University, hospital and food laboratories need to sterilise liquids, glassware and utensils, often in rooms that have no steam, water or drain connection. They need a floor-standing, vertical, top-loading steam autoclave that one person can load, run and roll away. It makes its own steam from water poured in by hand and takes its power from one wall socket.

Exhaust steam must not enter the room in a normal cycle. The lid must stay locked while there is pressure, even if the power fails or the control is faulty. A power cut must not make hot liquids boil over. Ware is lifted in and out in removable carriers. Staff wipe the outside with 70% ethanol. The machine must satisfy IEC 61010-2-040 and the pressure equipment rules.

The maker is a laboratory-equipment firm with sheet-metal, machining, welding, painting, assembly and pressure-test departments. Regional suppliers offer castings, forgings, pressings, mouldings in plastic and rubber, springs, wire goods, tube work and electronics.

| Item | Target or limit |
|---|---|
| Yearly volume | 600 |
| Chamber volume | at least 50 L |
| Standing load | at least four 1 L bottles, 101 mm diameter, 225 mm high |
| Sterilising range | 105 to 135 °C, saturated steam |
| Width | must pass a 750 mm clear doorway |
| Depth and height, lid shut | at most 900 and 1,100 mm |
| Edge over which ware is lifted | at most 1,000 mm above the floor |
| Dry mass | at most 120 kg |
| Supply | one 230 V, 16 A socket |
| Hand force on lid and lock | at most 80 N |
| Factory cost | at most €2,900 |
| Tooling | at most €300,000 in all |

**Design reasoning**

## What 135 °C asks of the vessel

Saturated steam at 135 °C stands at about 2.1 bar gauge. I set the safety valve at 2.8 bar, which leaves room for control swings, and size the vessel and its lock for 2.8 bar and its 142 °C.

The lid force sets the lock. Taking pressure out to the gasket groove's outer radius of 209 mm, 0.28 × π × 209² = 38.4 kN.

## Four choices that fix the layout

| Choice | Taken | Alternative | Why the alternative loses |
|---|---|---|---|
| Chamber | 391 mm bore, 505 mm deep | 300 mm bore | 50 L then needs 707 mm of depth; the deck rises from 871 to about 1,073 mm, over the limit |
| Steam source | heater in the chamber's own sump | separate boiler | a second pressure vessel with its own level control and relief, against the cost aim |
| Closure | eight bolts driven by one ring | eight swing bolts with hand nuts | eight actions for the user and eight places to interlock |
| Exhaust | coil in a 6 L tank, then a bottle | bottle alone | 0.8 MJ would heat 3 L of water by about 64 K, so it would steam into the room |

The exhaust figure is an estimate. Cooling 3.3 L of sump water from 135 to 100 °C flashes off about 0.22 kg, and the chamber holds another 0.1 kg of steam. Condensing this and cooling the water to about 50 °C gives up about 0.8 MJ, which warms 6 L by about 32 K.

## A light vessel with a strong mouth

The shell is 2.5 mm stainless 304. Its hoop stress is 0.28 × 393.5 / (2 × 2.5) = 22 MPa. The bottom is 5 mm because its centre is flat, 120 mm across, and pierced for drain, heater, level electrode and cut-out.

A flat lid held at its edge would need about 7.3 mm at 150 MPa: 195.5 × √(0.75 × 0.28 / 150). A dished lid with a 320 mm crown and a 40 mm knuckle does the work with 3 mm, at 0.28 × 320 × 1.46 / (2 × 3) = 22 MPa, and mass is tight.

A turned flange and lid ring stiffen the joint. The silicone gasket has an inward lip, so steam presses it harder onto its seat.

## Eight bolts, one movement

The lid ring's skirt drops over the flange. Each bolt moves 22 mm inward through a skirt slot and under the flange. Slanted slots in a cam ring drive all eight over 14°, which is about 88 mm at the knob (362 mm radius). Steam load acts square to the bolts' travel, so it can't turn the ring back.

Each bolt carries 4.8 kN. The skirt lifts it at 214.5 mm radius, the flange holds it down at about 204.5 mm, and the outer guide balances the remaining 10 mm lever. That gives about 42 N·m in a 30 × 10 mm section, or 85 MPa.

The weakest place is the skirt below each slot: 5 × 22 mm over 44 mm. Treated as a simple beam, it sees 34.8 N·m / 403 mm³ = 86 MPa.

A spring-extended solenoid pin locks the ring. Apart from a service release inside the cabinet, only current withdraws it, and that current passes a pressure switch that opens above 20 mbar. Neither a power cut nor a single control fault can free the lid under pressure.

## Balancing the lid

I estimate the lid at 20 kg, centred 360 mm from the hinge: about 71 N·m. Two torsion springs of 7 mm wire each give about 19.5 N·m/rad. Wound 90° with the lid shut, they supply 61 N·m together. The rest is about 14 N at the grips, 700 mm out, before friction and gasket force.

## Getting ware in and steam out

Two baskets, 361 mm across and 188 mm high, stack on inward handles. Five 1 L bottles stand in one: one in the centre and four on the diagonals, between the handles.

The exhaust valve is normally closed, so a power cut holds the pressure over hot liquids. Its 2 mm orifice limits the flow into the coil. A filtered vacuum breaker admits air as the chamber cools.

## Where tooling money goes

At 600 a year the cabinet is laser-cut and bent; moulds for its large panels as well would eat far into the tooling limit. Injection moulds go to the deck, lid cover, nose, gauge surround and knob, whose shapes sheet can't give cheaply.

| Pieces | Material | Process and what it asks |
|---|---|---|
| Cabinet panels, cord hook | steel DC01 | laser, bend, powder coat; corner reliefs |
| Base with its runners and ribs, legs | mild steel S235 | laser or saw, weld |
| Electrical chassis, service hatch | galvanised DX51D | laser; bends on the chassis |
| Shell | stainless 304 | laser, roll, seam weld, drill; plain ends |
| Bottom and lid dishes | stainless 304 | spin; large knuckle radii |
| Mouth flange, lid ring | stainless 304 | turn from rolled rings, mill the skirt's slots; open grooves |
| Cam ring, lid arms | stainless 304 | laser from plate |
| Lock bolts | stainless 420 | saw, mill, harden, grind the hole |
| Baskets | stainless 304 | bend wire, laser the floors, resistance weld; crossings touch |
| Deck, cover, nose, surround, knob | PC-ABS V0 | injection mould; draft, even walls |
| Bottle, tank | PP | blow mould; round corners |
| Gasket, stopper, filler cap | silicone | compression mould |
| Jacket, lid insulation | glass-fibre felt | wrap or form |

Heater, valves, sensors, gauge, solenoid, switches, castors, screen and rail-mounted electrics are bought. The controller board is made to order.

## Building from the base up

1. Weld the frame with its bottle pocket; fit castors, fan and tank.
2. Weld the vessel, insulate it, and fit heater, sensors and lock.
3. Lower the vessel onto its legs, then connect pipes and electrics.
4. Fit front and rear panels, springs, right panel and deck.
5. Hang the lid open, where the springs are nearly slack, then shut it.
6. Close the left side and rear hatch; fit the bottle.

The base plate is 3 mm to save mass, and alone would have only 22% of a 5 mm plate's stiffness. Under each side a 2 mm runner and a 5 × 13 mm rib join the castors. They bring half the base's width to about 7,900 mm⁴, against 3,200 mm⁴ for plain 5 mm plate. The runners also give the castor screws 5 mm of thread.

The left panel comes off with the lid locked, so service staff can reach the solenoid's manual release.

## Check against the brief

| Target | Verdict |
|---|---|
| 600 a year | to be confirmed with suppliers; the processes chosen suit it |
| 50 L | met: 60.6 L |
| Four 1 L bottles | met: five |
| 105 to 135 °C | to be tested; relief at 2.8 bar leaves 0.7 bar |
| 750 mm doorway | met: about 645 mm over the cabinet, and at most about 715 mm with the castors swung outward |
| Depth 900 mm, height 1,100 mm | met: 797 mm deep, or 809 mm with the front castors turned forward, and 985 mm high |
| Lifting edge 1,000 mm | met: 871 mm at the deck |
| 120 kg dry | not shown: the parts alone sum to about 118 kg; with a plain 5 mm base plate they would reach 122.8 kg, but 3 mm saves 0.62 × 0.64 × 0.002 × 7,850 = 6.2 kg and its runners and ribs add 1.2 kg: 122.8 − 6.2 + 1.2 = 117.8 kg; this leaves about 2 kg for wires, paint and the lock's plunger, so these must be added up before release and the first machine weighed |
| One person loads, runs and rolls it | to be tested: at the 120 kg limit, 10.3 L of water bring it to about 130 kg, on four castors rated 60 kg each |
| One 16 A socket | met: 3,000 / 230 = 13.0 A for the heater, about 13.3 A with controls |
| 80 N hand force | to be tested; estimates are 10 N at the knob and 60 N on the last of the lid's closing |
| Factory cost €2,900 | not costed; in-chamber steam and bent panels serve it, but parts and shop hours must be priced before release |
| Tooling €300,000 | not costed; bending the large panels instead of moulding them serves it, but the mould makers must still quote |
| Lid locked under pressure | missed: the service release can still free it, until a plunger driven by chamber pressure also blocks the ring; the whole lock must then be tested under pressure, with the power cut and with control faults |
| Standards, exhaust kept out of the room, power cut with hot liquids | to be tested, with a proof test at 4.2 bar |

I accept these weak spots, except where I name a change or a test:

- At 4.2 bar the skirt estimate rises to 130 MPa. With 17.8 mm below the slots instead of 22 it would reach 198 MPa, close to the yield of 304. As the lid swings, the deeper skirt passes the flange closely on the hinge's side: 150 − √(148² + 20.2² − 11²) = 1.0 mm as drawn, so the lid must be centred to well within that when its arms are screwed tight.
- Tank water must be changed between close cycles. Each adds about 32 K, so a temperature sensor in the float switch's stem bars the next start while the water is above 35 °C. The tank then ends at about 67 °C from sump water and chamber steam alone. Venting over 5 L of hot liquid would add 5 × 4.2 × 35 = 735 kJ, or 29 K, and hot metal and the air purge add more. The heat of a full cycle must be worked out before release, and the tank enlarged or the start limit lowered to suit.
- Bottles are taller than a basket, so the second basket then stays out.
- After a power cut the lid stays locked until power returns or service staff release it. That release bypasses the pressure switch, so a plunger driven by chamber pressure must also block the ring; a test must show that as little as the switch's 20 mbar moves it. At that pressure a 40 mm diaphragm gives only 0.002 × π × 20² = 2.5 N, so the diaphragm, its return spring, its port and the ring's notch have to be worked out. The model below doesn't have this plunger yet, which holds up its release.
- The plastic deck stands 9 mm from the hot skirt. Its temperature needs a test, and so does the resistance of all outer plastics and paint to 70% ethanol.

design.py (build123d, millimetres) builds the pieces and their assembly, and ends with product, the parts list, where each made piece names the folder of its shop programs. Its other words: bodies: what moves as one, the first standing still; joins: how the copies of a body hold; joints: a tree, each at 0 in the pose drawn; flexible: thin and springy; stops: copies that meet at the end of a range; loops: pins that close a linkage; followers: pushed along until they touch; springs: their two ends; order: each copy with the way it comes from, and how far; show: about six seconds of the product at work; along: threaded on before the wire is fixed; bends: pressed aside as the other moves; in_place: wound, tied or threaded where it sits; carries: the load of its use; yearly: how many are made in a year; spec: the ratings, loads, sizes and flows of such a product; turn: leaves its place by turning; harnesses: wires and cables with their ends, holds and runs, cut to length; fills: oil, gas, sand, potting or vacuum in a vessel, not drawn. Part 1 of 4:

FILE: design.py
"""Vertical top-loading steam autoclave, 60 L. The origin lies on the floor under the chamber's axis."""
from functools import cache
from math import asin, atan2, cos, degrees, hypot, radians, sin, sqrt, tan

from build123d import *


# Cabinet
HALF, FRONT, REAR, CORNER = 320, -345, 310, 12
FLOOR, PLATE_Z, PANEL_TOP, DECK_Z, HEIGHT = 85, 787, 853, 871, 985
MID_Y, DEPTH = (FRONT + REAR) / 2, REAR - FRONT
SKIN, BRACKET, BASE, RUNNER, STAY, PLATE = 1.2, 1.5, 3, 2, 5, 6  # sheet thicknesses
WING, LIP, SEAM = 75, 25, 0.5
WALLS = [Pos(s * HALF, MID_Y) * Rot(Z=90 + 90 * s) for s in (-1, 1)]
PANELS = {"Front": Pos(0, FRONT), "Rear": Pos(0, REAR) * Rot(Z=180), "Left": WALLS[0] * Rot(Z=-90), "Right": WALLS[1] * Rot(Z=-90)}
SIDE_L = DEPTH - 2 * (WING + SEAM)
LEG, LEG_WALL, LEG_X, LEG_Y = 25, 2, 272, 190
LEG_L = PLATE_Z - 2 * PLATE - FLOOR
LEGS = [(x, y) for x in (-LEG_X, LEG_X) for y in (-LEG_Y, LEG_Y)]
CASTOR_X, CASTOR_SPAN = 288, DEPTH - 64
CASTORS = [(x, y) for x in (-CASTOR_X, CASTOR_X) for y in (FRONT + 32, REAR - 32)]
CASTOR_PLATE, CASTOR_PITCH, WHEEL_R, TRAIL, PEDAL_PIVOT = 58, 42, 25, 30, (-42, 57)
CASTOR_Z, CASTOR_HOLES = FLOOR - BASE - RUNNER - 3, list(GridLocations(CASTOR_PITCH, CASTOR_PITCH, 2, 2))
SWIVELS = [Pos(x, y) * Rot(Z=235 if y < 0 else 45) for x, y in CASTORS]
FOOT_IN, DECK_IN = 17, 14  # screw lines, in from the panels' faces
END_FEET, SIDE_FEET, END_TOPS = (-220, 0, 220), (-200, 0, 200), (-245, 245)
RAIL_LIP, RAIL_IN, RAIL_SCREWS, SIDE_TOPS = 42, 34, (-222, 222), (-200, 200)
BASE_SCREWS = [(x, y) for y in (FRONT + FOOT_IN, REAR - FOOT_IN) for x in END_FEET] + [(s * (HALF - FOOT_IN), MID_Y + y) for s in (-1, 1) for y in SIDE_FEET]
DECK_SCREWS = [(x, y) for y in (FRONT + DECK_IN, REAR - DECK_IN) for x in END_TOPS] + [(s * (HALF - DECK_IN), MID_Y) for s in (-1, 1)]
DECK_WALL, RECESS_R, RECESS, MOUTH_R = 3, 255, 7, 226
COLUMN_X, GAUGE_Z, USB_Z, WARNING_Z, LEGEND_Z = 212, 667, 606, 550, 794
GAUGE_D, SURROUND = 63, 4
SLOT_L, SLOT_W, LEVER_PLATE_Z = 106, 5, 835
BREAKER_Y, DIN_Z, VENT_Y, VENT_Z = -135, 616, -136, 174
HATCH, HATCH_Z, HATCH_LAP = (460, 260), 607, 18
HATCH_SCREWS = [(x, HATCH_Z + s * (HATCH[1] - HATCH_LAP) / 2) for s in (-1, 1) for x in (-150, 0, 150)]

# Vessel
BORE_R, WALL, RIM_Z, CHAMBER_H = 195.5, 2.5, 842, 505
SHELL_R = BORE_R + WALL
DISHES, KNUCKLE_R, STRAIGHT = {"bottom": (60, 240, 5), "lid": (20, 320, 3)}, 40, 8  # radii of flat and crown, thickness
CROWN_ARC = {name: asin((BORE_R - flat - KNUCKLE_R) / (crown - KNUCKLE_R)) for name, (flat, crown, _) in DISHES.items()}
DISH_H = {name: crown - (crown - KNUCKLE_R) * cos(CROWN_ARC[name]) + STRAIGHT for name, (_, crown, _) in DISHES.items()}
SUMP_T, DOME_T = DISHES["bottom"][2], DISHES["lid"][2]
GRATE_R, GRATE = 190, 2
GRATE_Z = RIM_Z - CHAMBER_H - GRATE
SHELL_Z = GRATE_Z + sqrt(KNUCKLE_R**2 - (GRATE_R - BORE_R + KNUCKLE_R) ** 2) + STRAIGHT
SUMP_Z = SHELL_Z - DISH_H["bottom"]
FLANGE_Z, FLANGE_R, NECK_R = 812, 210, 200
PLATE_HALF, PLATE_REAR = 294, 284
JACKET, JACKET_TOP = 20, 770
GUTTER_R, GUTTER_H, GUTTER_OUTLET = 240, 28, (162, -162)
G14, G12 = (13.157, 1.337), (20.955, 1.814)  # ISO 228 G1/4 and G1/2: diameter, pitch
BOSS_D, BOSS_L, BOSS_BORE, BOSS_THREAD, STUB = 20, 30, 11.8, 14, 10
NIPPLE_D, NIPPLE_HEX, NIPPLE_L, NIPPLE_BORE, NIPPLE_SPIGOT, NIPPLE_THREAD = 22, 24, 65, 12.1, 4, 16
PORT_R = BORE_R - 0.5
PORTS = {"exhaust": (120, 640), "gauge": (302, GAUGE_Z), "pressure": (240, 640), "chamber": (266, 560), "probe 1": (232, 730), "probe 2": (246, 730),
         "vented": (256, 640), "air": (72, 660)}  # angle, height
GLANDS = ("probe 1", "probe 2", "chamber")
SENSOR_L, SKID, SKID_T, SKID_RAMP = 50, 9, 3, 30
SUMP_PORTS = {"level": (30, 32), "cut-out": (-40, 25)}
SAFETY_Z, DRAIN_Y, DRAIN_Z, DRAIN_D = 560, 274, 215, 12
RISER_OUT, RISER_UP, TEST_RING = 14, 34, 65
SAFETY = Vector(0, PORT_R + NIPPLE_L + RISER_OUT, SAFETY_Z + RISER_UP)
BLOW_OFF, BLOW_OFF_D, OUTFALL_Z = (-120, SAFETY.Y), 15, 62
HEATER_ENDS, HEATER_D, HEATER_UP, HEATER_TAIL, CUT_OUT_D = [(-20, -38), (20, -38)], 8.5, 24, 44, 6
HEATER_LOOP = (HEATER_D + CUT_OUT_D) / 2 - SUMP_PORTS["cut-out"][0]

# Lock
BOLTS = [22.5 + 45 * k for k in range(8)]
BOLT_Z, BOLT_W, BOLT_T, BOLT_L, BOLT_TIP, STROKE, PLAY = 819, 30, 10, 92, 224, 22, 0.2
BOLT_LEAD, FLOAT, PIN_D, PIN_R = 8, 0.8, 8, 267
GUIDE_RS, GUIDE_W, GUIDE_T, GUIDE_TAB = (227, 287), 44, 4, 20
RING_Z, RING_T, RING_IN, RING_OUT = 831, 4, 234, 278
UNLOCKED, LOCKED = -3, 11  # turn of the cam ring
CAM_START = Vector(PIN_R, 0).rotate(Axis.Z, -UNLOCKED)
CAM = Vector(PIN_R - STROKE, 0).rotate(Axis.Z, -LOCKED) - CAM_START  # a follower pin's way through the ring
THROW = PIN_R - CAM_START.X + CAM_START.Y * CAM.X / CAM.Y  # how far the bolts are in as drawn
LEVER_ANGLE, LEVER_Z, LEVER_W, LEVER_END = 266, RING_Z + RING_T, 10, 367
KNOB_R, KNOB_L, KNOB_SCREW_AT = 354, 16, 7
POSTS, POST_R, POST_D, POST_NECK = [45, 135, 225, 315], 254, 16, 10
LATCH_ANGLE, LATCH_R, LATCH_STROKE = 225, 292, 7
FLAG_D, FLAG_AT, FLAG_REACH = 62, 55, 27  # the disc on the pin's tail, and how far off its axis the switch stands
LOBE_ANGLE, LOBE_R, TAB = 135, 292, 2
SWITCH_BUSH, SWITCH_TRAVEL = 8, 2
SWITCH_IN, SWITCH_OUT = 6, 13  # shoulder and pressed tip from the sheet; two nuts set them by 2 either way

# Lid
SKIRT_Z, SKIRT_IN, SKIRT_OUT, SEAT_Z, LID_RING_TOP = 796.8, 212, 217, 845, 858
SKIRT_SLOT, DOME_Z = (44, 12), LID_RING_TOP + DISH_H["lid"]
GROOVE_IN, GROOVE_OUT, GROOVE, DOVETAIL, LAND, SQUEEZE = 199, 209, 6, 0.6, 2.2, 1.5
HINGE_Y, HINGE_Z, OPEN = 360, 820, 80
ARM_X, ARM_T, ARM_Z, ARM_TOP = 222, 8, 880, 920
PAD, PAD_SCREWS, PAD_SHIM, STRUT_SHIM, BLANKET = (70, 38), (-23, 23), 2, 1, 15  # the shims are chosen at assembly
PAD_X, PAD_Z = ARM_X - PAD_SHIM - ARM_T, ARM_TOP - PAD[1] / 2
SHAFT_D, SHAFT_END, BUSH_D, BUSH_FLANGE = 16, 24, 20, (34, 4)
CHEEK_X = ARM_X - BUSH_FLANGE[1] - ARM_T
SPRING_WIRE, SPRING_R, SPRING_TURNS, SPRING_PITCH, SPRING_LEG, PRELOAD = 7, 24, 8.25, 8, 44, 90
BAR_D, SLEEVE_D, SLEEVE_L, SLEEVE_FLANGE = 18, 38, 81, (50, 6)
BAR_OFF = SPRING_R + (SPRING_WIRE + BAR_D) / 2
STRUT_D, STRUT_HALF = 20, CHEEK_X - STRUT_SHIM
SPRING_L = SPRING_PITCH * SPRING_TURNS
SPRING_XS = (4.5 - CHEEK_X, CHEEK_X - 4.5 - SPRING_L)
LID_SWITCH = (-ARM_X - ARM_T / 2, 240)  # in the deck, under the left arm
GUARD_SCREWS = [(x, 755) for x in (-170, 0, 170)]
COVER_HALF, COVER_Z, COVER_R, COVER_WALL, DRAFT = 317, 874, 25, 3.5, 1
NOSE_Y, JOINT_Y, COVER_REAR, NOSE_Z = FRONT + 3, -150, 300, 940
SLOPE = degrees(atan2(HEIGHT - NOSE_Z, JOINT_Y - NOSE_Y))
FACIA = Plane((0, NOSE_Y, NOSE_Z), (1, 0, 0), (0, -sin(radians(SLOPE)), cos(radians(SLOPE))))
BEZEL, BEZEL_AT, GLASS, SCREEN = (304, 106, 1.5), 100, (136, 96), (120, 78)
GRIP_X, GRIP_W, GRIP_Z, SCOOP_Z, SCOOP = 150, 114, 896, 926, 26
VENTS_X, VENTS_Y = 203, 6
COVER_RIB, COVER_RIB_XS, COVER_RIB_YS = (1.8, 12), (-120, 0, 120), [VENTS_Y + 70 * k for k in range(-2, 4)]
LINER, LINER_R = 3, SKIRT_OUT + 3
PILLARS = {"cover": [(x, y, 80) for x in (-280, 280) for y in (-120, 260)], "nose": [(x, y, h) for y, h in ((-185, 80), (-295, 50)) for x in (-280, 280)]}
ARM_SCREWS = (-280, -180, -100, 260)

# Water and steam
TUBE, TUBE_BEND, SOCKET = 8, 20, 10
BOTTLE_W, BOTTLE_D, BOTTLE_H, BOTTLE_Z, BOTTLE_Y, BOTTLE_WALL = 126, 124, 307, 121, FRONT + 1, 2
BOTTLE_R, BOTTLE_GAP, BOTTLE_NECK, ROOF_Z, BOTTLE_SWITCH_Z = 22, 3.5, 60, 440, 300
SHOULDER_H, NECK_AT, STOPPER, INLET_H, INLET_D = 267, 20, 1.5, 245, 18
BOTTLE_MID, BOTTLE_REAR, INLET_Z = BOTTLE_Y + BOTTLE_D / 2, BOTTLE_Y + BOTTLE_D, BOTTLE_Z + INLET_H
NECK_Y, POCKET_Y, SPOUT_SCREWS = BOTTLE_MID + NECK_AT, BOTTLE_REAR + SWITCH_OUT, (-18, 18)
POCKET_HALF, CLIP_Z, CLIP_SPACER = BOTTLE_W / 2 + 1 + BRACKET, BOTTLE_Z + BOTTLE_H - 12, 15
TANK, TANK_X, TANK_Y, TANK_WALL, TANK_NECK, NECK_H = (212, 76, 500), 186, 244, 3.5, 62, 20
TANK_Z = FLOOR + BRACKET
TANK_TOP = TANK_Z + TANK[2]
TANK_OUTLET, OVERFLOW, OVERFLOW_D = Vector(-36, TANK[1] / 2, 22), Vector(-70, -14), 20  # on the tank
TANK_AT, OVERFLOW_L = Vector(TANK_X, TANK_Y, TANK_Z), TANK_TOP - 20 - OUTFALL_Z
FILLER, FILLER_D, THROAT_R, CAP_D = (262, 252), 40, 13.5, 86
FILLER_L = PANEL_TOP + 7 - TANK_TOP  # the pipe slides on the deck's spigot as it warms
COIL_HALF, COIL_TOP, LINK_Z, BUNG = 15, 640, 715, 10
VALVE_L, ORIFICE, ELBOW_OUT, ELBOW_UP = 40, 2, 14, 26
GAUGE_BACK = FRONT + 45

# Baskets
BASKET_D, BASKET_H, HOOP_WIRE, RIB_WIRE, RIBS = 361, 188, 5, 4, 6
HOOP_R = (BASKET_D - HOOP_WIRE) / 2
RIB_R = HOOP_R - (HOOP_WIRE + RIB_WIRE) / 2
HOOP_Z, SIDE_WIRE = BASKET_H - HOOP_WIRE / 2, 3
SIDE_R, SIDE_ZS = RIB_R + (RIB_WIRE + SIDE_WIRE) / 2, (19, 42, 78, 128)  # close at the floor, where small things lie
SIEVE_R, SIEVE, SIEVE_HOLE, SIEVE_PITCH = 167, 1, 11, 18  # the perforated floor
FOOT_R = 160

# Electrics
CHASSIS_X, CHASSIS_Z, CHASSIS_H = -241, 520, 340
CHASSIS_SCREWS = (CHASSIS_Z - 150, CHASSIS_Z + 150)
DIN_L, DIN_SCREWS = 330, (-95, 150)
CONTACTOR_Y, RELAY_Y, SUPPLY_Y = -55, 24, 95
BOARD, BOARD_Y, BOARD_Z, STANDOFF = (170, 90, 1.6), 0, 450, 12
BOARD_HOLES = [(x, y) for x in (-80, 0, 80) for y in (-40, 40)]
PANEL_STUD = (100, 15)
BASE_STUDS = [place * Pos(-20, 60) for place in PANELS.values()] + [Pos(-190, 160) * Rot(Z=180)]
EARTHS, BOND, TONGUE = [(150, 665), (-163, 676), (160, 365)], (-255, -50, PLATE_Z - PLATE), 1
FAN, FAN_PITCH, FAN_X, FAN_Y = 120, 105, -258, -110
GLAND, ETHERNET, LID_GLAND, HOOK, HOOK_T = (-245, 725), (-150, 450), (-265, 795), (-278, 668), 4

UP = (Align.CENTER, Align.CENTER, Align.MIN)
DOWN = (Align.CENTER, Align.CENTER, Align.MAX)
X, Y, Z = Vector(1, 0, 0), Vector(0, 1, 0), Vector(0, 0, 1)


def at(point, axis=Z, across=None):
    """The place whose z runs along axis and whose x runs along across."""
    return Plane(point, across or (Y if abs(Vector(axis).X) > 0.99 else X), axis).location


def polar(r, angle, z=0):
    return Vector(r * cos(radians(angle)), r * sin(radians(angle)), z)


def port(name, out=BOSS_L, across=Z):
    """A place on the axis of a port of the shell, facing outward."""
    angle, z = PORTS[name]
    return at(polar(PORT_R + out, angle, z), polar(1, angle), across)


def strip(points, t, r=None):
    """The section of bent sheet, from the corners of its middle line."""
    with BuildSketch() as section:
        with BuildLine():
            FilletPolyline(points, radius=(r or t) + t / 2)
        trace(line_width=t)
    return section.sketch


def rod(path, d, wall=0):
    """Wire or tube along a path."""
    with BuildPart() as bent:
        with BuildSketch(Plane(path @ 0, z_dir=path % 0)):
            Circle(d / 2)
            if wall:
                Circle(d / 2 - wall, mode=Mode.SUBTRACT)
        sweep(path=path)
    return bent.part


def route(points, r):
    with BuildLine() as path:
        FilletPolyline(points, radius=r)
    return path.wire()


def turned(profile):
    """A round piece from its (radius, z) outline."""
    with BuildPart() as piece:
        with BuildSketch(Plane.XZ):
            Polygon(profile, align=None)
        revolve()
    return piece.part


def tube(d, bore, length):
    return turned([(bore / 2, 0), (d / 2, 0), (d / 2, length), (bore / 2, length)])


def plaque(w, h, t, r):
    with BuildPart() as piece:
        with BuildSketch():
            RectangleRounded(w, h, r)
        extrude(amount=t)
    return piece.part


# ---- Frame and cabinet


def make_base():
    with BuildPart() as base:
        with BuildSketch():
            with Locations((0, MID_Y)):
                Rectangle(2 * HALF - 18, DEPTH - 18)
            with Locations(CASTORS):
                RectangleRounded(CASTOR_PLATE, CASTOR_PLATE, 9)
            with Locations(BASE_SCREWS, BASE_STUDS):
                Circle(2.5, mode=Mode.SUBTRACT)
            with Locations((BLOW_OFF[0] - 7, BLOW_OFF[1])):
                SlotCenterToCenter(14, BLOW_OFF_D + 4, mode=Mode.SUBTRACT)
            with Locations(OVERFLOW + (TANK_X, TANK_Y)):
                Circle(OVERFLOW_D / 2 + 4, mode=Mode.SUBTRACT)
        extrude(amount=BASE)
        with Locations(CASTORS), Locations(CASTOR_HOLES):
            Hole(2.5)  # M5
    return base.part


def make_base_runner():
    """Under the base from castor to castor; their screws are tapped through both."""
    ends = [(0, -CASTOR_SPAN / 2), (0, CASTOR_SPAN / 2)]
    with BuildPart() as runner:
        with BuildSketch():
            with Locations((-7, 0)):
                Rectangle(30, CASTOR_SPAN)  # clear of the base screws and the earth studs
            with Locations(ends):
                RectangleRounded(CASTOR_PLATE, CASTOR_PLATE, 9)
        extrude(amount=RUNNER)
        with Locations(ends), Locations(CASTOR_HOLES):
            Hole(2.5)  # M5
    return runner.part


def make_base_rib():
    """On edge under the runner, between the castors' plates and above their pedals."""
    with BuildPart() as bar:
        Box(5, CASTOR_SPAN - CASTOR_PLATE - 2, 13, align=DOWN)
    return bar.part


def make_leg(drilled=False):
    with BuildPart() as leg:
        with BuildSketch():
            RectangleRounded(LEG, LEG, 3)
            RectangleRounded(LEG - 2 * LEG_WALL, LEG - 2 * LEG_WALL, 1, mode=Mode.SUBTRACT)
        extrude(amount=LEG_L)
        if drilled:
            with Locations([at((0, LEG / 2, z - FLOOR), Y) for z in CHASSIS_SCREWS]):
                Hole(1.7, 2 * LEG_WALL)
    return leg.part


def make_leg_cap():
    with BuildPart() as cap:
        add(plaque(LEG, LEG, PLATE, 3))
        Hole(3)  # M6
    return cap.part


def make_drain_stay():
    """A fork round the drain nipple's hexagon: it takes the spanner's torque and knocks, and lets the vessel grow."""
    high, jaw = DRAIN_Z - FLOOR, NIPPLE_HEX / 2 + 0.25
    with BuildPart() as stay:
        with BuildSketch() as outline:
            Polygon((0, 0), (30, 0), (30, high + 18), (jaw + 4, high + 18), (jaw, high + 10), (jaw, high - 17), (0, high - 17), align=None)
            mirror(about=Plane.YZ)
            fillet(outline.vertices().filter_by_position(Axis.Y, 1, 2 * high), 2)
        extrude(amount=STAY)
    return stay.part


def end_panel():
    """The front or rear panel before its openings: its face on y = 0, wings and lips toward +y."""
    m, lip_half = SKIN / 2, HALF - CORNER - 3
    with BuildPart() as panel:
        with BuildSketch(Plane.XY.offset(FLOOR)):
            add(strip([(m - HALF, WING), (m - HALF, m), (HALF - m, m), (HALF - m, WING)], SKIN, CORNER - SKIN))
        extrude(amount=PANEL_TOP - FLOOR)
        with Locations((0, 0, FLOOR), (0, 0, PANEL_TOP)):
            Box(2 * lip_half + 4, 10, 8, mode=Mode.SUBTRACT)  # bend reliefs
        with BuildSketch(Plane.YZ):
            add(strip([(LIP, FLOOR + m), (m, FLOOR + m), (m, PANEL_TOP - m), (LIP, PANEL_TOP - m)], SKIN))
        extrude(amount=lip_half, both=True)
        with Locations([(x, FOOT_IN, FLOOR) for x in END_FEET], [(x, DECK_IN, PANEL_TOP) for x in END_TOPS]):
            Hole(1.6, 5)
        with Locations((0, -FRONT, FLOOR)), Locations(CASTORS), Locations(CASTOR_HOLES):
            Hole(3.5, 3)  # over the castor screws
        with Locations((*PANEL_STUD, FLOOR)):
            Hole(2.5, 5)
    return panel.part


def make_front_panel():
    with BuildPart() as panel:
        add(end_panel())
        with BuildSketch(Plane.XZ):
            with Locations((0, LEVER_Z + RING_T / 2)):
                SlotOverall(SLOT_L + 6, SLOT_W + 2)
            with Locations((COLUMN_X, GAUGE_Z)):
                Circle(GAUGE_D / 2 + 0.25)
            with Locations((COLUMN_X, USB_Z)):
                Rectangle(14.5, 7)
            with Locations((COLUMN_X, BOTTLE_Z + BOTTLE_H / 2)):
                RectangleRounded(BOTTLE_W + 2 * BOTTLE_GAP, BOTTLE_H + 2 * BOTTLE_GAP, BOTTLE_R)
        extrude(amount=-SKIN, mode=Mode.SUBTRACT)
    return panel.part


def make_rear_panel():
    """Its openings are."""
    holes = [((0, DRAIN_Z), 33), ((TANK_X + TANK_OUTLET.X, TANK_Z + TANK_OUTLET.Z), 33), (GLAND, 16.2), (LID_GLAND, 12.2), (ETHERNET, 22.2)]
    holes += [(spot, 3.2) for spot in GUARD_SCREWS + HATCH_SCREWS + [(HOOK[0], HOOK[1] - z) for z in (20, 45)]]
    with BuildPart() as panel:
        add(end_panel(), rotation=(0, 0, 180))
        with BuildSketch(Plane.XZ):
            for spot, d in holes:
                with Locations(spot):
                    Circle(d / 2)
            with Locations((0, HINGE_Z - 21)), GridLocations(2 * CHEEK_X + ARM_T, 0, 2, 1):
                Rectangle(ARM_T + 3, 83)
            with Locations((-100, 330)), GridLocations(70, 14, 4, 8):
                SlotOverall(60, 5)
            with Locations((0, HATCH_Z)):
                RectangleRounded(*(size - 2 * HATCH_LAP for size in HATCH), 10)
        extrude(amount=SKIN, mode=Mode.SUBTRACT)
    return panel.part


def make_hatch():
    """Over the valves; it is unpainted, so its screws earth it. A screwdriver lifts the test ring through the slot."""
    with BuildPart() as hatch:
        with BuildSketch():
            with Locations((0, HATCH_Z)):
                RectangleRounded(*HATCH, 6)
            with Locations(HATCH_SCREWS):
                Circle(2.5, mode=Mode.SUBTRACT)
            with Locations((0, SAFETY.Z + TEST_RING + 10)):
                SlotOverall(30, 8, rotation=90, mode=Mode.SUBTRACT)
        extrude(amount=SKIN)
    return hatch.part


def make_side_panel(left=False):
    """Its face lies on x = 0. Its top is only pegged, so it comes off while the lid is locked."""
    m, top = SKIN / 2, PLATE_Z - 2 * SEAM
    with BuildPart() as panel:
        with BuildSketch(Plane.XZ):
            add(strip([(LIP, FLOOR + m), (m, FLOOR + m), (m, top - m), (LIP, top - m)], SKIN))
        extrude(amount=SIDE_L / 2 - 4, both=True)
        with BuildSketch(Plane.XY.offset(FLOOR + 4)):
            add(strip([(12, m - SIDE_L / 2), (m, m - SIDE_L / 2), (m, SIDE_L / 2 - m), (12, SIDE_L / 2 - m)], SKIN))
        extrude(amount=top - FLOOR - 8)
        with Locations([(FOOT_IN, y, FLOOR) for y in SIDE_FEET]):
            Hole(1.6, 5)
        with Locations((PANEL_STUD[1], -PANEL_STUD[0], FLOOR), [(DECK_IN, y, top) for y in SIDE_TOPS]):
            Hole(2.5, 5)
        if left:
            with BuildSketch(Plane.YZ):
                with Locations((BREAKER_Y - MID_Y, DIN_Z)):
                    Rectangle(48, 62)
                with Locations((VENT_Y - MID_Y, VENT_Z)), GridLocations(20, 20, 10, 8):
                    Circle(3.5)
            extrude(amount=SKIN, mode=Mode.SUBTRACT)
    return panel.part


def make_side_rail():
    m = SKIN / 2
    with BuildPart() as rail:
        with BuildSketch(Plane.XZ):
            add(strip([(RAIL_LIP, PLATE_Z + m), (m, PLATE_Z + m), (m, PANEL_TOP - m), (LIP, PANEL_TOP - m)], SKIN))
        extrude(amount=SIDE_L / 2, both=True)
        with Locations([(RAIL_IN, y, PLATE_Z) for y in RAIL_SCREWS]):
            Hole(2.5, 5)
        with Locations([(DECK_IN, y, PLATE_Z) for y in SIDE_TOPS]):
            Hole(2, 5)  # for the pegs
        with Locations((DECK_IN, 0, PANEL_TOP)):
            Hole(1.6, 5)
    return rail.part


def deck_body(inset=0):
    with BuildPart() as body:
        with BuildSketch(Plane((0, MID_Y, PANEL_TOP))):
            RectangleRounded(2 * (HALF - inset), DEPTH - 2 * inset, CORNER - inset)
        extrude(amount=DECK_Z - PANEL_TOP - inset, taper=DRAFT)
        fillet(body.edges().group_by(Axis.Z)[-1], 4.5 - inset)
        with Locations((0, 0, DECK_Z - RECESS - inset)):
            Cone(RECESS_R - 2 + inset, RECESS_R + inset, RECESS, align=UP, mode=Mode.SUBTRACT)
    return body.part


def deck_openings():
    """The mouth, the holes for filler and lid switch, and the screw wells."""
    with BuildPart() as openings:
        with Locations((0, 0, PANEL_TOP)):
            Cone(MOUTH_R, MOUTH_R + 0.6, 18, align=UP)
            with Locations(FILLER):
                Cone(THROAT_R, THROAT_R + 0.2, 18, align=UP)
            with Locations(LID_SWITCH):
                Cone(SWITCH_BUSH / 2, SWITCH_BUSH / 2 + 0.3, 18, align=UP)
            with Locations(DECK_SCREWS):
                Cylinder(2.5, DECK_WALL, align=UP)
                with Locations((0, 0, DECK_WALL)):
                    Cone(4.5, 4.8, 15, align=UP)
    return openings.part


def make_deck():
    with BuildPart() as deck:
        add(deck_body())
        add(deck_body(DECK_WALL), mode=Mode.SUBTRACT)
        with Locations((0, 0, PANEL_TOP)):
            Cone(MOUTH_R + 2.5, MOUTH_R + 2.8, 9, align=UP)
            with Locations(DECK_SCREWS):
                Cone(6.5, 6.8, 16, align=UP)
            with Locations(FILLER):
                Cone(THROAT_R + 2, THROAT_R + 2.3, 16, align=UP)
        add(deck_openings(), mode=Mode.SUBTRACT)
    return deck.part


def make_lever_plate():
    with BuildPart() as plate:
        with BuildSketch():
            RectangleRounded(150, 42, 2)
            with Locations((0, LEVER_Z + RING_T / 2 - LEVER_PLATE_Z)):
                SlotOverall(SLOT_L, SLOT_W, mode=Mode.SUBTRACT)
        extrude(amount=4)
    return plate.part


def make_legend_plate():
    return plaque(118, 25, 1, 4)


def make_warning_plate():
    return plaque(121, 80, 1, 5)


def make_deck_plate():
    return plaque(42, 30, 1, 3)


def surround_body():
    """About the gauge's axis, z toward the user; it wraps the cabinet's corner."""
    edge = HALF - COLUMN_X + SURROUND
    with BuildPart() as body:
        with BuildSketch(Plane.XY.offset(-CORNER)):
            SlotCenterPoint((100, 0), (0, 0), 92)
        extrude(amount=CORNER + SURROUND, taper=DRAFT)
        with BuildSketch(Plane.XZ):
            with Locations((edge - 100, SURROUND - 30)):
                RectangleRounded(200, 60, CORNER + SURROUND)
        extrude(amount=60, both=True, mode=Mode.INTERSECT)
    return body.part


def make_surround():
    with BuildPart() as surround:
        add(surround_body())
        with BuildSketch(Plane.XZ):
            with Locations((HALF - COLUMN_X - 100, -30)):
                RectangleRounded(200, 60, CORNER)
        extrude(amount=60, both=True, mode=Mode.SUBTRACT)
        Cone(GAUGE_D / 2 + 0.35, GAUGE_D / 2 + 0.25, SURROUND, align=UP, mode=Mode.SUBTRACT)
    return surround.part


def make_cord_hook():
    """On the rear panel."""
    with BuildPart() as hook:
        with BuildSketch(Plane.YZ):
            add(strip([(HOOK_T / 2, -55), (HOOK_T / 2, 0), (58, 0), (58, 25)], HOOK_T))
        extrude(amount=15, both=True)
        with Locations([at((0, 0, -z), Y) for z in (20, 45)]):
            Hole(2.25, 5)
    return hook.part


# ---- Vessel


def shell_holes():
    return [(angle, z - SHELL_Z, BOSS_D + 0.2) for angle, z in PORTS.values()] + [(90, SAFETY_Z - SHELL_Z, NIPPLE_D + 0.2)]


def make_shell():
    with BuildPart() as shell:
        add(tube(2 * SHELL_R, 2 * BORE_R, FLANGE_Z - SHELL_Z))
        for angle, z, d in shell_holes():
            with Locations(at(polar(SHELL_R, angle, z), polar(1, angle), Z)):
                Hole(d / 2, 10)
    return shell.part


def make_jacket():
    """Needled glass-fibre felt."""
    with BuildPart() as jacket:
        add(tube(2 * (SHELL_R + JACKET), 2 * SHELL_R, JACKET_TOP - SHELL_Z))
        for angle, z, d in shell_holes():
            with Locations(at(polar(SHELL_R + JACKET / 2, angle, z), polar(1, angle), Z)):
                Cone(d / 2 + 0.2, d / 2 + 0.8, JACKET + 2, mode=Mode.SUBTRACT)
    return jacket.part


def dish_line(name, out=0):
    """Flat, crown, knuckle and straight of a dish, so far outside its inner face."""
    (flat_r, crown_r, _), arc = DISHES[name], degrees(CROWN_ARC[name])
    with BuildLine() as line:
        flat = Line((0, -out), (flat_r, -out))
        crown = JernArc(flat @ 1, flat % 1, crown_r + out, arc)
        knuckle = JernArc(crown @ 1, crown % 1, KNUCKLE_R + out, 90 - arc)
        Line(knuckle @ 1, (BORE_R + out, DISH_H[name]))
    return line.wire()


def make_dish(name):
    t = DISHES[name][2]
    with BuildPart() as dish:
        with BuildSketch(Plane.XZ):
            with BuildLine():
                add([dish_line(name), dish_line(name, t)])
                Line((0, 0), (0, -t))
                Line((BORE_R, DISH_H[name]), (BORE_R + t, DISH_H[name]))
            make_face()
        revolve()
    return dish.part


def sump_holes():
    return [((0, 0), DRAIN_D + 0.2)] + [(spot, 14.5) for spot in HEATER_ENDS] + [(spot, BOSS_D + 0.2) for spot in SUMP_PORTS.values()]


def make_bottom_dish():
    with BuildPart() as dish:
        add(make_dish("bottom"))
        for spot, d in sump_holes():
            with Locations(spot):
                Hole(d / 2, 10)
    return dish.part


FLANGE_LIP = BOLT_Z + BOLT_T + PLAY - FLANGE_Z
FLANGE_H = RIM_Z - FLANGE_Z
FLANGE_OUTSIDE = [(NECK_R, 0), (NECK_R, FLANGE_LIP), (FLANGE_R - 3, FLANGE_LIP), (FLANGE_R, FLANGE_LIP + 1.8), (FLANGE_R, FLANGE_H - 2), (FLANGE_R - 1, FLANGE_H)]
FLANGE_INSIDE = [(BORE_R + 1, FLANGE_H), (BORE_R, FLANGE_H - 1), (BORE_R, 0)]


def make_flange():
    return turned(FLANGE_OUTSIDE + FLANGE_INSIDE)


def plate_taps():
    return [(Vector(BOND[:2]), 5)] + [(polar(POST_R, a), 6) for a in POSTS] + [(Vector(s * (HALF - RAIL_IN), MID_Y - s * y), 4) for s in (-1, 1) for y in RAIL_SCREWS]


def make_mouth_plate():
    with BuildPart() as plate:
        with BuildSketch() as outline:
            with Locations((0, (PLATE_REAR - PLATE_HALF) / 2)):
                Rectangle(2 * PLATE_HALF, PLATE_REAR + PLATE_HALF)
            with Locations((0, PLATE_REAR)), GridLocations(2 * PLATE_HALF, 0, 2, 1):
                Rectangle(124, 140, mode=Mode.SUBTRACT)  # for the filler pipe and the wires
            fillet(outline.vertices(), 10)
            Circle(SHELL_R + 0.8, mode=Mode.SUBTRACT)
            with PolarLocations(SHELL_R, 6, 30):
                Rectangle(4, 20)  # lands that centre the rolled shell, clear of its seam, and are filed to fit
            Circle(SHELL_R + 0.1, mode=Mode.SUBTRACT)
            with Locations(GUTTER_OUTLET):
                Circle(DRAIN_D / 2 + 0.1, mode=Mode.SUBTRACT)
            with Locations([Rot(Z=a) * Pos(r + GUIDE_T / 2, 0) for a in BOLTS for r in GUIDE_RS]):
                Rectangle(GUIDE_T + 0.3, GUIDE_TAB + 0.2, mode=Mode.SUBTRACT)
            with Locations(LEGS):
                Circle(3.5, mode=Mode.SUBTRACT)
            with Locations(polar(LATCH_R + 55, LATCH_ANGLE)):
                Circle(20, mode=Mode.SUBTRACT)  # to reach the solenoid's release
        extrude(amount=PLATE)
        for spot, d in plate_taps():
            with Locations(spot):
                Hole(d / 2)
    return plate.part


def make_gutter():
    """Welded tight on the mouth plate, it catches what runs in between deck and flange."""
    return tube(2 * (GUTTER_R + TAB), 2 * GUTTER_R, GUTTER_H)


GUTTER_PATH = route([(*GUTTER_OUTLET, PLATE_Z), (*GUTTER_OUTLET, 700), (COLUMN_X, NECK_Y, 530), (COLUMN_X, NECK_Y, BOTTLE_Z + BOTTLE_H + 6)], 3 * DRAIN_D)


def make_gutter_pipe():
    return rod(GUTTER_PATH, DRAIN_D, 1.5)


def make_skid():
    """One stands on each side of the chamber sensor, and leads the baskets past it."""
    with BuildPart() as skid:
        with BuildSketch() as outline:
            Polygon((0, 5 + SKID_RAMP), (-0.5, 5 + SKID_RAMP), (-SKID, 5), (-SKID, -SENSOR_L - 5), (-0.5, -SENSOR_L - 5 - SKID_RAMP), (0, -SENSOR_L - 5 - SKID_RAMP), align=None)
            fillet(outline.vertices().group_by(Axis.X)[0], 10)
        extrude(amount=SKID_T)
    return skid.part


def make_cut_out_clip():
    """About the heater's tube; the cut-out's stem goes through both legs and is drawn against the tube."""
    r = HEATER_D / 2 + 0.1
    with BuildPart() as clip:
        with BuildSketch(Plane.XZ):
            add(strip([(14, r), (-r, r), (-r, -r), (14, -r)], 0.5, 2))
        extrude(amount=6, both=True)
        with Locations(((HEATER_D + CUT_OUT_D) / 2 - 0.2, 0)):
            Hole(CUT_OUT_D / 2 + 0.2)
    return clip.part


def make_boss():
    """Weld boss, ISO 228 G1/4 inside."""
    with BuildPart() as boss:
        Cylinder(BOSS_D / 2, BOSS_L, align=UP)
        chamfer(boss.edges().sort_by(Axis.Z)[-1], 0.5)
        with Locations((0, 0, BOSS_L)):
            CounterBoreHole(BOSS_BORE / 2, G14[0] / 2, BOSS_THREAD)
    return boss.part


NIPPLE_END = [(G12[0] / 2 - 1.5, NIPPLE_L), (G12[0] / 2, NIPPLE_L - 1.5), (G12[0] / 2, NIPPLE_L - NIPPLE_THREAD - 4), (14, NIPPLE_L - NIPPLE_THREAD - 4)]
NIPPLE_FOOT = [(14, NIPPLE_SPIGOT), (NIPPLE_D / 2, NIPPLE_SPIGOT), (NIPPLE_D / 2, 0)]


def make_nipple():
    """Weld nipple from hexagon bar, ISO 228 G1/2 outside."""
    with BuildPart() as nipple:
        add(turned(NIPPLE_END + NIPPLE_FOOT + [(NIPPLE_BORE / 2, 0), (NIPPLE_BORE / 2, NIPPLE_L)]))
        add(hexagon(NIPPLE_HEX, 0, NIPPLE_L), mode=Mode.INTERSECT)
    return nipple.part


DRAIN_PATH = route([(0, 0, SUMP_Z), (0, 0, DRAIN_Z), (0, DRAIN_Y + 15, DRAIN_Z)], 3 * DRAIN_D)
BLOW_OFF_PATH = route([SAFETY + (-16, 0, 12), (*BLOW_OFF, SAFETY.Z + 12), (*BLOW_OFF, OUTFALL_Z)], 3 * BLOW_OFF_D)


def make_drain_pipe():
    return rod(DRAIN_PATH, DRAIN_D, 1.5)


def make_blow_off():
    """It leads the safety valve's steam out under the base."""
    return rod(BLOW_OFF_PATH, BLOW_OFF_D, 1)


def make_bottom_plate():
    with BuildPart() as plate:
        with BuildSketch():
            Circle(GRATE_R)
            for r, count in ((70, 10), (120, 16), (165, 22)):
                with PolarLocations(r, count):
                    Circle(6, mode=Mode.SUBTRACT)
            with GridLocations(44, 0, 2, 1):
                Circle(12, mode=Mode.SUBTRACT)  # finger holes
        extrude(amount=GRATE)
    return plate.part


# ---- Baskets


def make_hoop(r=HOOP_R, wire=HOOP_WIRE):
    with BuildPart() as hoop:
        Torus(r, wire / 2)
    return hoop.part


RIB_Z, RIB_HALF = 1.5 * RIB_WIRE, 90 / RIBS
RIB_SIDE = [(RIB_R, BASKET_H), (RIB_R, RIB_Z), (44, RIB_Z)]
RIB_PATH = route([polar(r, -RIB_HALF, z) for r, z in RIB_SIDE] + [polar(r, RIB_HALF, z) for r, z in RIB_SIDE[::-1]], 6)
HANDLE_HALF = 55
HANDLE_ROOT = sqrt((HOOP_R - HOOP_WIRE / 2) ** 2 - (HANDLE_HALF + HOOP_WIRE / 2) ** 2)
HANDLE_PATH = route([(HANDLE_ROOT, -HANDLE_HALF), (135, -HANDLE_HALF), (135, HANDLE_HALF), (HANDLE_ROOT, HANDLE_HALF)], 10)


def make_rib():
    return rod(RIB_PATH, RIB_WIRE)


def make_basket_floor():
    with BuildPart() as floor:
        with BuildSketch():
            Circle(SIEVE_R)
            with Locations([hole for hole in GridLocations(SIEVE_PITCH, SIEVE_PITCH, 18, 18) if hole.position.length < SIEVE_R - SIEVE_HOLE]):
                Rectangle(SIEVE_HOLE, SIEVE_HOLE, mode=Mode.SUBTRACT)
        extrude(amount=SIEVE)
    return floor.part


def make_handle():
    """Four point inward, and carry the basket above."""
    return rod(HANDLE_PATH, HOOP_WIRE)


# ---- Lock; slots, pins, posts and guides are greased with high-temperature PTFE grease


def make_guide():
    """Its tab stands in a slot of the mouth plate, whose top lies on y = 0."""
    high = BOLT_Z + BOLT_T / 2 - PLATE_Z
    with BuildPart() as guide:
        with BuildSketch():
            Rectangle(GUIDE_W, high + 13, align=(Align.CENTER, Align.MIN))
            Rectangle(GUIDE_TAB, 2 * (PLATE - 1))
            with Locations((0, high)):
                Rectangle(BOLT_W + 3 * PLAY, BOLT_T + 2 * FLOAT, mode=Mode.SUBTRACT)  # the bolt finds the flange's height
        extrude(amount=GUIDE_T)
    return guide.part


def make_bolt():
    """Its tip lies on x = 0; the lead-in draws the skirt down."""
    with BuildPart() as bolt:
        with BuildSketch(Plane.XZ):
            Polygon((BOLT_LEAD, 0), (BOLT_L, 0), (BOLT_L, BOLT_T), (0, BOLT_T), (0, BOLT_LEAD * tan(radians(30))), align=None)
        extrude(amount=BOLT_W / 2, both=True)
        with Locations((PIN_R - BOLT_TIP, 0)):
            Hole((PIN_D - 0.02) / 2)
    return bolt.part


def make_cam_ring():
    slack = degrees(PLAY / POST_R)
    with BuildPart() as ring:
        with BuildSketch():
            Circle(RING_OUT)
            with Locations(Rot(Z=LOBE_ANGLE - LOCKED) * Pos(LOBE_R - 10, -5)):
                RectangleRounded(34, 10, 2)  # presses the lock switch
            Circle(RING_IN, mode=Mode.SUBTRACT)
            with Locations([Rot(Z=a) * Pos(CAM_START + CAM / 2) for a in BOLTS]):
                SlotCenterToCenter(CAM.length + 3, PIN_D + 2 * PLAY, rotation=degrees(atan2(CAM.Y, CAM.X)), mode=Mode.SUBTRACT)
            for a in POSTS:
                SlotArc(Edge.make_circle(POST_R, start_angle=a - LOCKED + slack, end_angle=a - UNLOCKED - slack), POST_NECK + 2 * PLAY, mode=Mode.SUBTRACT)
            with Locations(Rot(Z=LATCH_ANGLE - LOCKED) * Pos(RING_OUT, 0)):
                RectangleRounded(2 * LATCH_STROKE + 2, 12, 1.5, mode=Mode.SUBTRACT)  # takes the solenoid's pin
        extrude(amount=RING_T)
    return ring.part


POST_H = RING_Z - PLATE_Z
POST_OUTSIDE = [(POST_NECK / 2, POST_H + RING_T + 0.4), (POST_NECK / 2, POST_H), (POST_D / 2, POST_H), (POST_D / 2, 0)]


def make_post():
    return turned(POST_OUTSIDE + [(3.3, 0), (3.3, POST_OUTSIDE[0][1])])


def make_lever():
    with BuildPart() as lever:
        with BuildSketch() as outline:
            Polygon((RING_IN + 5, 0), (LEVER_END, 0), (LEVER_END, LEVER_W / 2), (335, LEVER_W / 2), (RING_OUT, 14), (RING_IN + 5, 14), align=None)
            mirror(about=Plane.XZ)
            fillet(outline.vertices(), 2)
        extrude(amount=RING_T)
        with Locations((KNOB_R + KNOB_SCREW_AT, 0)):
            Hole(1.5)  # M3
    return lever.part


def knob_body():
    with BuildPart() as body:
        with BuildSketch():
            RectangleRounded(15, 21, 4.5)
        extrude(amount=KNOB_L, taper=DRAFT)
        fillet(body.edges().group_by(Axis.Z)[-1], 3)
    return body.part


def make_knob(drilled=True):
    with BuildPart() as knob:
        add(knob_body())
        Box(LEVER_W - 0.08, RING_T - 0.08, LEVER_END - KNOB_R, align=UP, mode=Mode.SUBTRACT)
        with BuildSketch():
            Rectangle(LEVER_W + 0.3, RING_T + 0.3)  # lead-in
        extrude(amount=12, taper=DRAFT, mode=Mode.SUBTRACT)
        with BuildSketch():
            with GridLocations(0, 12.5, 1, 2):
                SlotOverall(9.5, 4)
        extrude(amount=LEVER_END - KNOB_R, taper=DRAFT, mode=Mode.SUBTRACT)
        if drilled:
            with Locations(at((0, -10.5, KNOB_SCREW_AT), -Y)):
                Hole(1.6, 10)  # for the set screw, from below
    return knob.part


def make_tab(width, t, hole):
    """An angle that holds a switch or the solenoid level with the cam ring."""
    high = POST_H + RING_T / 2
    with BuildPart() as tab:
        with BuildSketch(Plane.XZ):
            add(strip([(-t / 2, high + width / 2), (-t / 2, t / 2), (22, t / 2)], t, 1.25 * t))
        extrude(amount=width / 2, both=True)
        with Locations(at((0, 0, high), X)):
            Hole(hole / 2)
    return tab.part


def make_switch_bracket():
    return make_tab(20, TAB, 8.2)


def make_solenoid_bracket():
    return make_tab(28, GUIDE_T, 14.2)


def make_flag():
    """It presses a switch over the last 2 of the pin's stroke, and a finger draws the pin by it."""
    return tube(FLAG_D, 4.3, TAB)


# ---- Lid and hinge

SEAT_H, LID_RING_H = SEAT_Z - SKIRT_Z, LID_RING_TOP - SKIRT_Z
LID_RING_OUTSIDE = [(SKIRT_OUT - 0.5, 0), (SKIRT_OUT, 0.5), (SKIRT_OUT, LID_RING_H - 5), (SKIRT_OUT - 5, LID_RING_H)]
LID_RING_INSIDE = [(BORE_R, LID_RING_H), (BORE_R, SEAT_H), (GROOVE_OUT, SEAT_H), (GROOVE_OUT, SEAT_H - LAND), (SKIRT_IN, SEAT_H - LAND), (SKIRT_IN, 3), (SKIRT_IN + 1.5, 0)]
GASKET_GROOVE = [(GROOVE_IN, SEAT_H), (GROOVE_OUT, SEAT_H), (GROOVE_OUT + DOVETAIL, SEAT_H + GROOVE), (GROOVE_IN - DOVETAIL, SEAT_H + GROOVE)]
SKIRT_SLOT_Z = BOLT_Z - PLAY + SKIRT_SLOT[1] / 2 - SKIRT_Z


def make_lid_ring():
    with BuildPart() as ring:
        add(turned(LID_RING_OUTSIDE + LID_RING_INSIDE))
        add(turned(GASKET_GROOVE), mode=Mode.SUBTRACT)
        with BuildSketch(*[Plane(polar(SKIRT_IN, a - BOLTS[0], SKIRT_SLOT_Z), polar(1, a - BOLTS[0] + 90), polar(1, a - BOLTS[0])) for a in BOLTS]):
            SlotOverall(*SKIRT_SLOT)
        extrude(amount=8, both=True, mode=Mode.SUBTRACT)
    return ring.part


def make_gasket():
    """Its hollow back grips in the dovetail; steam presses the lip on the flange, and the ring's land backs it."""
    low = RIM_Z - SQUEEZE - SEAT_Z
    back = [(-0.25, 0), (-0.25 - DOVETAIL, GROOVE), (3 - DOVETAIL, GROOVE), (3.4, 3)]
    return turned([(GROOVE_IN + r, z) for r, z in back] + [(GROOVE_OUT - r, z) for r, z in back[::-1]] + [(GROOVE_IN + 4, low), (GROOVE_IN + 1.5, low), (GROOVE_IN + 7, 0)])


def make_lug():
    top = DOME_Z - ARM_TOP
    with BuildPart() as lug:
        with BuildSketch():
            with BuildLine():
                add(dish_line("lid", DOME_T))
                Polyline((BORE_R + DOME_T, DISH_H["lid"]), (PAD_X, DISH_H["lid"]), (PAD_X, -10), (0, -10), (0, -DOME_T))
            make_face()
            with Locations((160, top)):
                Rectangle(PAD_X - 160, PAD[1], align=Align.MIN, mode=Mode.INTERSECT)
        extrude(amount=ARM_T / 2, both=True)
    return lug.part


def make_pad(t=ARM_T, hole=8):
    """The lug's end plate, tapped M8, or its shim. The arms are screwed tight with the lid locked on its flange."""
    with BuildPart() as pad:
        add(plaque(*PAD, t, 4))
        with Locations([(x, 0) for x in PAD_SCREWS]):
            Hole(hole / 2)
    return pad.part


def make_pad_shim():
    return make_pad(PAD_SHIM, 9)


def dome(out):
    """All that lies within so far outside the lid's inner face."""
    with BuildPart() as body:
        with BuildSketch(Plane.XZ):
            with BuildLine():
                add(dish_line("lid", out))
                Polyline((0, -out), (0, DISH_H["lid"]), (BORE_R + out, DISH_H["lid"]))
            make_face()
        revolve()
    return body.part


def make_blanket():
    """Half of the lid's insulation, from the lugs on and down to the liners."""
    with BuildPart() as blanket:
        add(dome(DOME_T + BLANKET))
        add(dome(DOME_T), mode=Mode.SUBTRACT)
        split(bisect_by=Plane.ZX.offset(ARM_T / 2))
        split(bisect_by=Plane.XY.offset(DOME_Z - ARM_Z), keep=Keep.BOTTOM)
    return blanket.part


def make_arm():
    """Flat, about the hinge: x to the rear, y upward."""
    low, top, tip, heel = ARM_Z - HINGE_Z, ARM_TOP - HINGE_Z, -300 - HINGE_Y, REAR + 12 - HINGE_Y
    with BuildPart() as arm:
        with BuildSketch() as outline:
            Polygon((tip, low), (heel, low), (heel, 4), (-14, -22), (18, -22), (58, 28), (52, 56), (0, top), (-HINGE_Y - 20, top), (tip, low + 20), align=None)
            fillet(outline.vertices(), 8)
            with Locations((BAR_OFF, BAR_OFF)):
                Circle(BAR_D / 2 + 0.1, mode=Mode.SUBTRACT)
            with Locations([(y - HINGE_Y, PAD_Z - HINGE_Z) for y in PAD_SCREWS]):
                Circle(6.5, mode=Mode.SUBTRACT)  # M8, with 2.5 each way to set the lid
        extrude(amount=ARM_T)
        Hole(SHAFT_D / 2)
        with Locations([at((y - HINGE_Y, low, ARM_T / 2), -Y) for y in ARM_SCREWS]):
            CounterBoreHole(1.65, 2, 10, 13)  # M4
    return arm.part


def make_cheek():
    """The hinge's fixed side; the lid's spring bar lands on its tail."""
    stop = hypot(BAR_OFF, BAR_OFF) * sin(radians(45 - OPEN)) - BAR_D / 2
    foot, toe, edge = PLATE_Z - HINGE_Z, 228 - HINGE_Y, PLATE_REAR + 6 - HINGE_Y
    with BuildPart() as cheek:
        with BuildSketch() as outline:
            Polygon((toe, foot), (edge, foot), (edge, -60), (56, -60), (56, stop), (16, stop), (16, 8), (toe + 40, 8), (toe, foot + 14), align=None)
            fillet(outline.vertices(), 4)
            Circle(18)
            with Locations((-BAR_OFF, -BAR_OFF)):
                Circle(BAR_D / 2 + 0.1, mode=Mode.SUBTRACT)
        extrude(amount=ARM_T)
        Hole(BUSH_D / 2)
    return cheek.part


CLIP_D, CLIP_GROOVE, BAR_END = 12, 1.35, 3
ANCHOR_CLIP, LID_CLIP = CHEEK_X + ARM_T + 0.3, ARM_X + ARM_T + 0.5


def make_bar(clip):
    """A spring bar, loose between its DIN 6799 clips of 12."""
    r, end = BAR_D / 2, clip + BAR_END
    half = [(0, end), (r, end), (r, clip + CLIP_GROOVE), (CLIP_D / 2, clip + CLIP_GROOVE), (CLIP_D / 2, clip), (r, clip)]
    return turned(half + [(r, -z) for r, z in half[::-1]])


SHAFT_HALF = ARM_X + ARM_T - 1
SHAFT_OUTSIDE = [(4.8, SHAFT_HALF + SHAFT_END), (6, SHAFT_HALF + SHAFT_END - 1.2), (6, SHAFT_HALF), (SHAFT_D / 2 - 0.55, SHAFT_HALF), (SHAFT_D / 2 - 0.05, SHAFT_HALF - 0.5)]


def make_shaft():
    """M12 at both ends."""
    half = [(0, SHAFT_HALF + SHAFT_END)] + SHAFT_OUTSIDE
    return turned(half + [(r, -z) for r, z in half[::-1]])


BUSH_L = BUSH_FLANGE[1] + ARM_T
BUSH_OUTSIDE = [(BUSH_D / 2 - 0.3, BUSH_L), (BUSH_D / 2 + 0.025, BUSH_L - 1), (BUSH_D / 2 + 0.025, BUSH_FLANGE[1]), (BUSH_FLANGE[0] / 2, BUSH_FLANGE[1]), (BUSH_FLANGE[0] / 2, 0)]


def make_bush():
    return turned(BUSH_OUTSIDE + [(SHAFT_D / 2, 0), (SHAFT_D / 2, BUSH_L)])


SLEEVE_BORE = STRUT_D + 0.5
SLEEVE_OUTSIDE = [(SLEEVE_D / 2 - 1, SLEEVE_L), (SLEEVE_D / 2, SLEEVE_L - 1), (SLEEVE_D / 2, SLEEVE_FLANGE[1]), (SLEEVE_FLANGE[0] / 2, SLEEVE_FLANGE[1]), (SLEEVE_FLANGE[0] / 2, 0)]


def make_sleeve():
    return turned(SLEEVE_OUTSIDE + [(SLEEVE_BORE / 2, 0), (SLEEVE_BORE / 2, SLEEVE_L)])


SPACER_HALF = STRUT_HALF - SLEEVE_L - 0.5


def make_spacer():
    return tube(STRUT_D + 4, STRUT_D + 1, 2 * SPACER_HALF)


def make_strut():
    """It props the bushes apart, so that the disc springs press the arms on their flanges."""
    return tube(STRUT_D, STRUT_D - 3, 2 * STRUT_HALF)


def make_spring():
    """Wound about z; closing the lid winds it tighter."""
    with BuildPart() as spring:
        with BuildLine() as path:
            coil = Helix(SPRING_PITCH, SPRING_L, SPRING_R)
            for point, way, flat in ((coil @ 1, coil % 1, -X), (coil @ 0, -(coil % 0), -Y)):
                blend = TangentArc(point, point + way + flat, tangent=way)
                leg = Line(blend @ 1, blend @ 1 + flat * (SPRING_LEG - 2))
        with BuildSketch(Plane(leg @ 1, z_dir=Y)):
            Circle(SPRING_WIRE / 2)
        sweep(path=path.wire(), is_frenet=True)
    return spring.part


def make_guard():
    """Over the springs."""
    m = SKIN / 2
    with BuildPart() as guard:
        with BuildSketch(Plane.YZ):
            add(strip([(m, 745), (m, 766), (116, 766), (116, 870), (40, 870)], SKIN))
        extrude(amount=CHEEK_X - 3, both=True)
        with Locations([at((x, 0, z), Y) for x, z in GUARD_SCREWS]):
            Hole(2.25, 5)
    return guard.part

def hood(inset, nose):
    """The outside of the nose or the cover, run on past their joint, or the room so far inside it."""
    front, rear = (NOSE_Y + inset, JOINT_Y + 20) if nose else (JOINT_Y - 20, COVER_REAR - inset)
    with BuildPart() as body:
        with BuildSketch(Plane((0, (front + rear) / 2, COVER_Z))):
            Rectangle(2 * (COVER_HALF - inset), rear - front)
        extrude(amount=130, taper=DRAFT)
        split(bisect_by=(FACIA if nose else Plane.XY.offset(HEIGHT)).offset(-inset), keep=Keep.BOTTOM)
        above = body.edges().filter_by(lambda e: e.center().Z > COVER_Z + 1)
        fillet(above.filter_by_position(Axis.Y, front if nose else front + 5, rear - 5), COVER_R - inset)
        if not nose:
            fillet(body.faces().sort_by(Axis.Y)[-1].edges().sort_by(Axis.Z)[1:], 6 - inset)
    return body.part


JOINT = Plane((0, JOINT_Y, COVER_Z), X, (0, cos(radians(DRAFT)), sin(radians(DRAFT))))


def pillar_bosses(which):
    """Bosses for M4 heat-set inserts, hanging from the ceiling."""
    with BuildPart() as bosses:
        with Locations([(x, y, ARM_Z + h) for x, y, h in PILLARS[which]]):
            Cone(5, 5.5, 30, align=UP)
            Cylinder(2.5, 9, align=UP, mode=Mode.SUBTRACT)
            Cone(2.5, 2, 30, align=UP, mode=Mode.SUBTRACT)
        add(hood(COVER_WALL / 2, which == "nose"), mode=Mode.INTERSECT)
    return bosses.part


def cover_ribs():
    (t, high), first = COVER_RIB, COVER_RIB_YS[0]
    across = [((0, y), (2 * COVER_HALF, t)) for y in COVER_RIB_YS]
    along = [((x, (first + COVER_REAR) / 2), (t, COVER_REAR - first)) for x in COVER_RIB_XS]
    with BuildPart() as ribs:
        for middle, size in across + along:
            with BuildSketch(Plane((*middle, HEIGHT - COVER_WALL - high))):
                Rectangle(*size)
            extrude(amount=high + 1, taper=-0.6)
        add(hood(COVER_WALL / 2, False), mode=Mode.INTERSECT)
    return ribs.part


def make_cover():
    with BuildPart() as cover:
        add(hood(0, False))
        add(hood(COVER_WALL, False), mode=Mode.SUBTRACT)
        split(bisect_by=JOINT.offset(SEAM))
        add([pillar_bosses("cover"), cover_ribs()])
        with BuildSketch(Plane((0, VENTS_Y, HEIGHT - COVER_WALL))):
            with GridLocations(2 * VENTS_X, 0, 2, 1), GridLocations(20, 67, 7, 2):
                SlotOverall(36, 4, rotation=90)
        extrude(amount=COVER_WALL, taper=3, mode=Mode.SUBTRACT)
        with BuildSketch(Plane((0, COVER_REAR, COVER_Z))):
            with GridLocations(2 * (ARM_X + ARM_T), 0, 2, 1):
                Rectangle(32, 20)  # the arms and the screen's cable pass here
        extrude(amount=ARM_TOP + 2 - COVER_Z, taper=3, mode=Mode.SUBTRACT)
    return cover.part
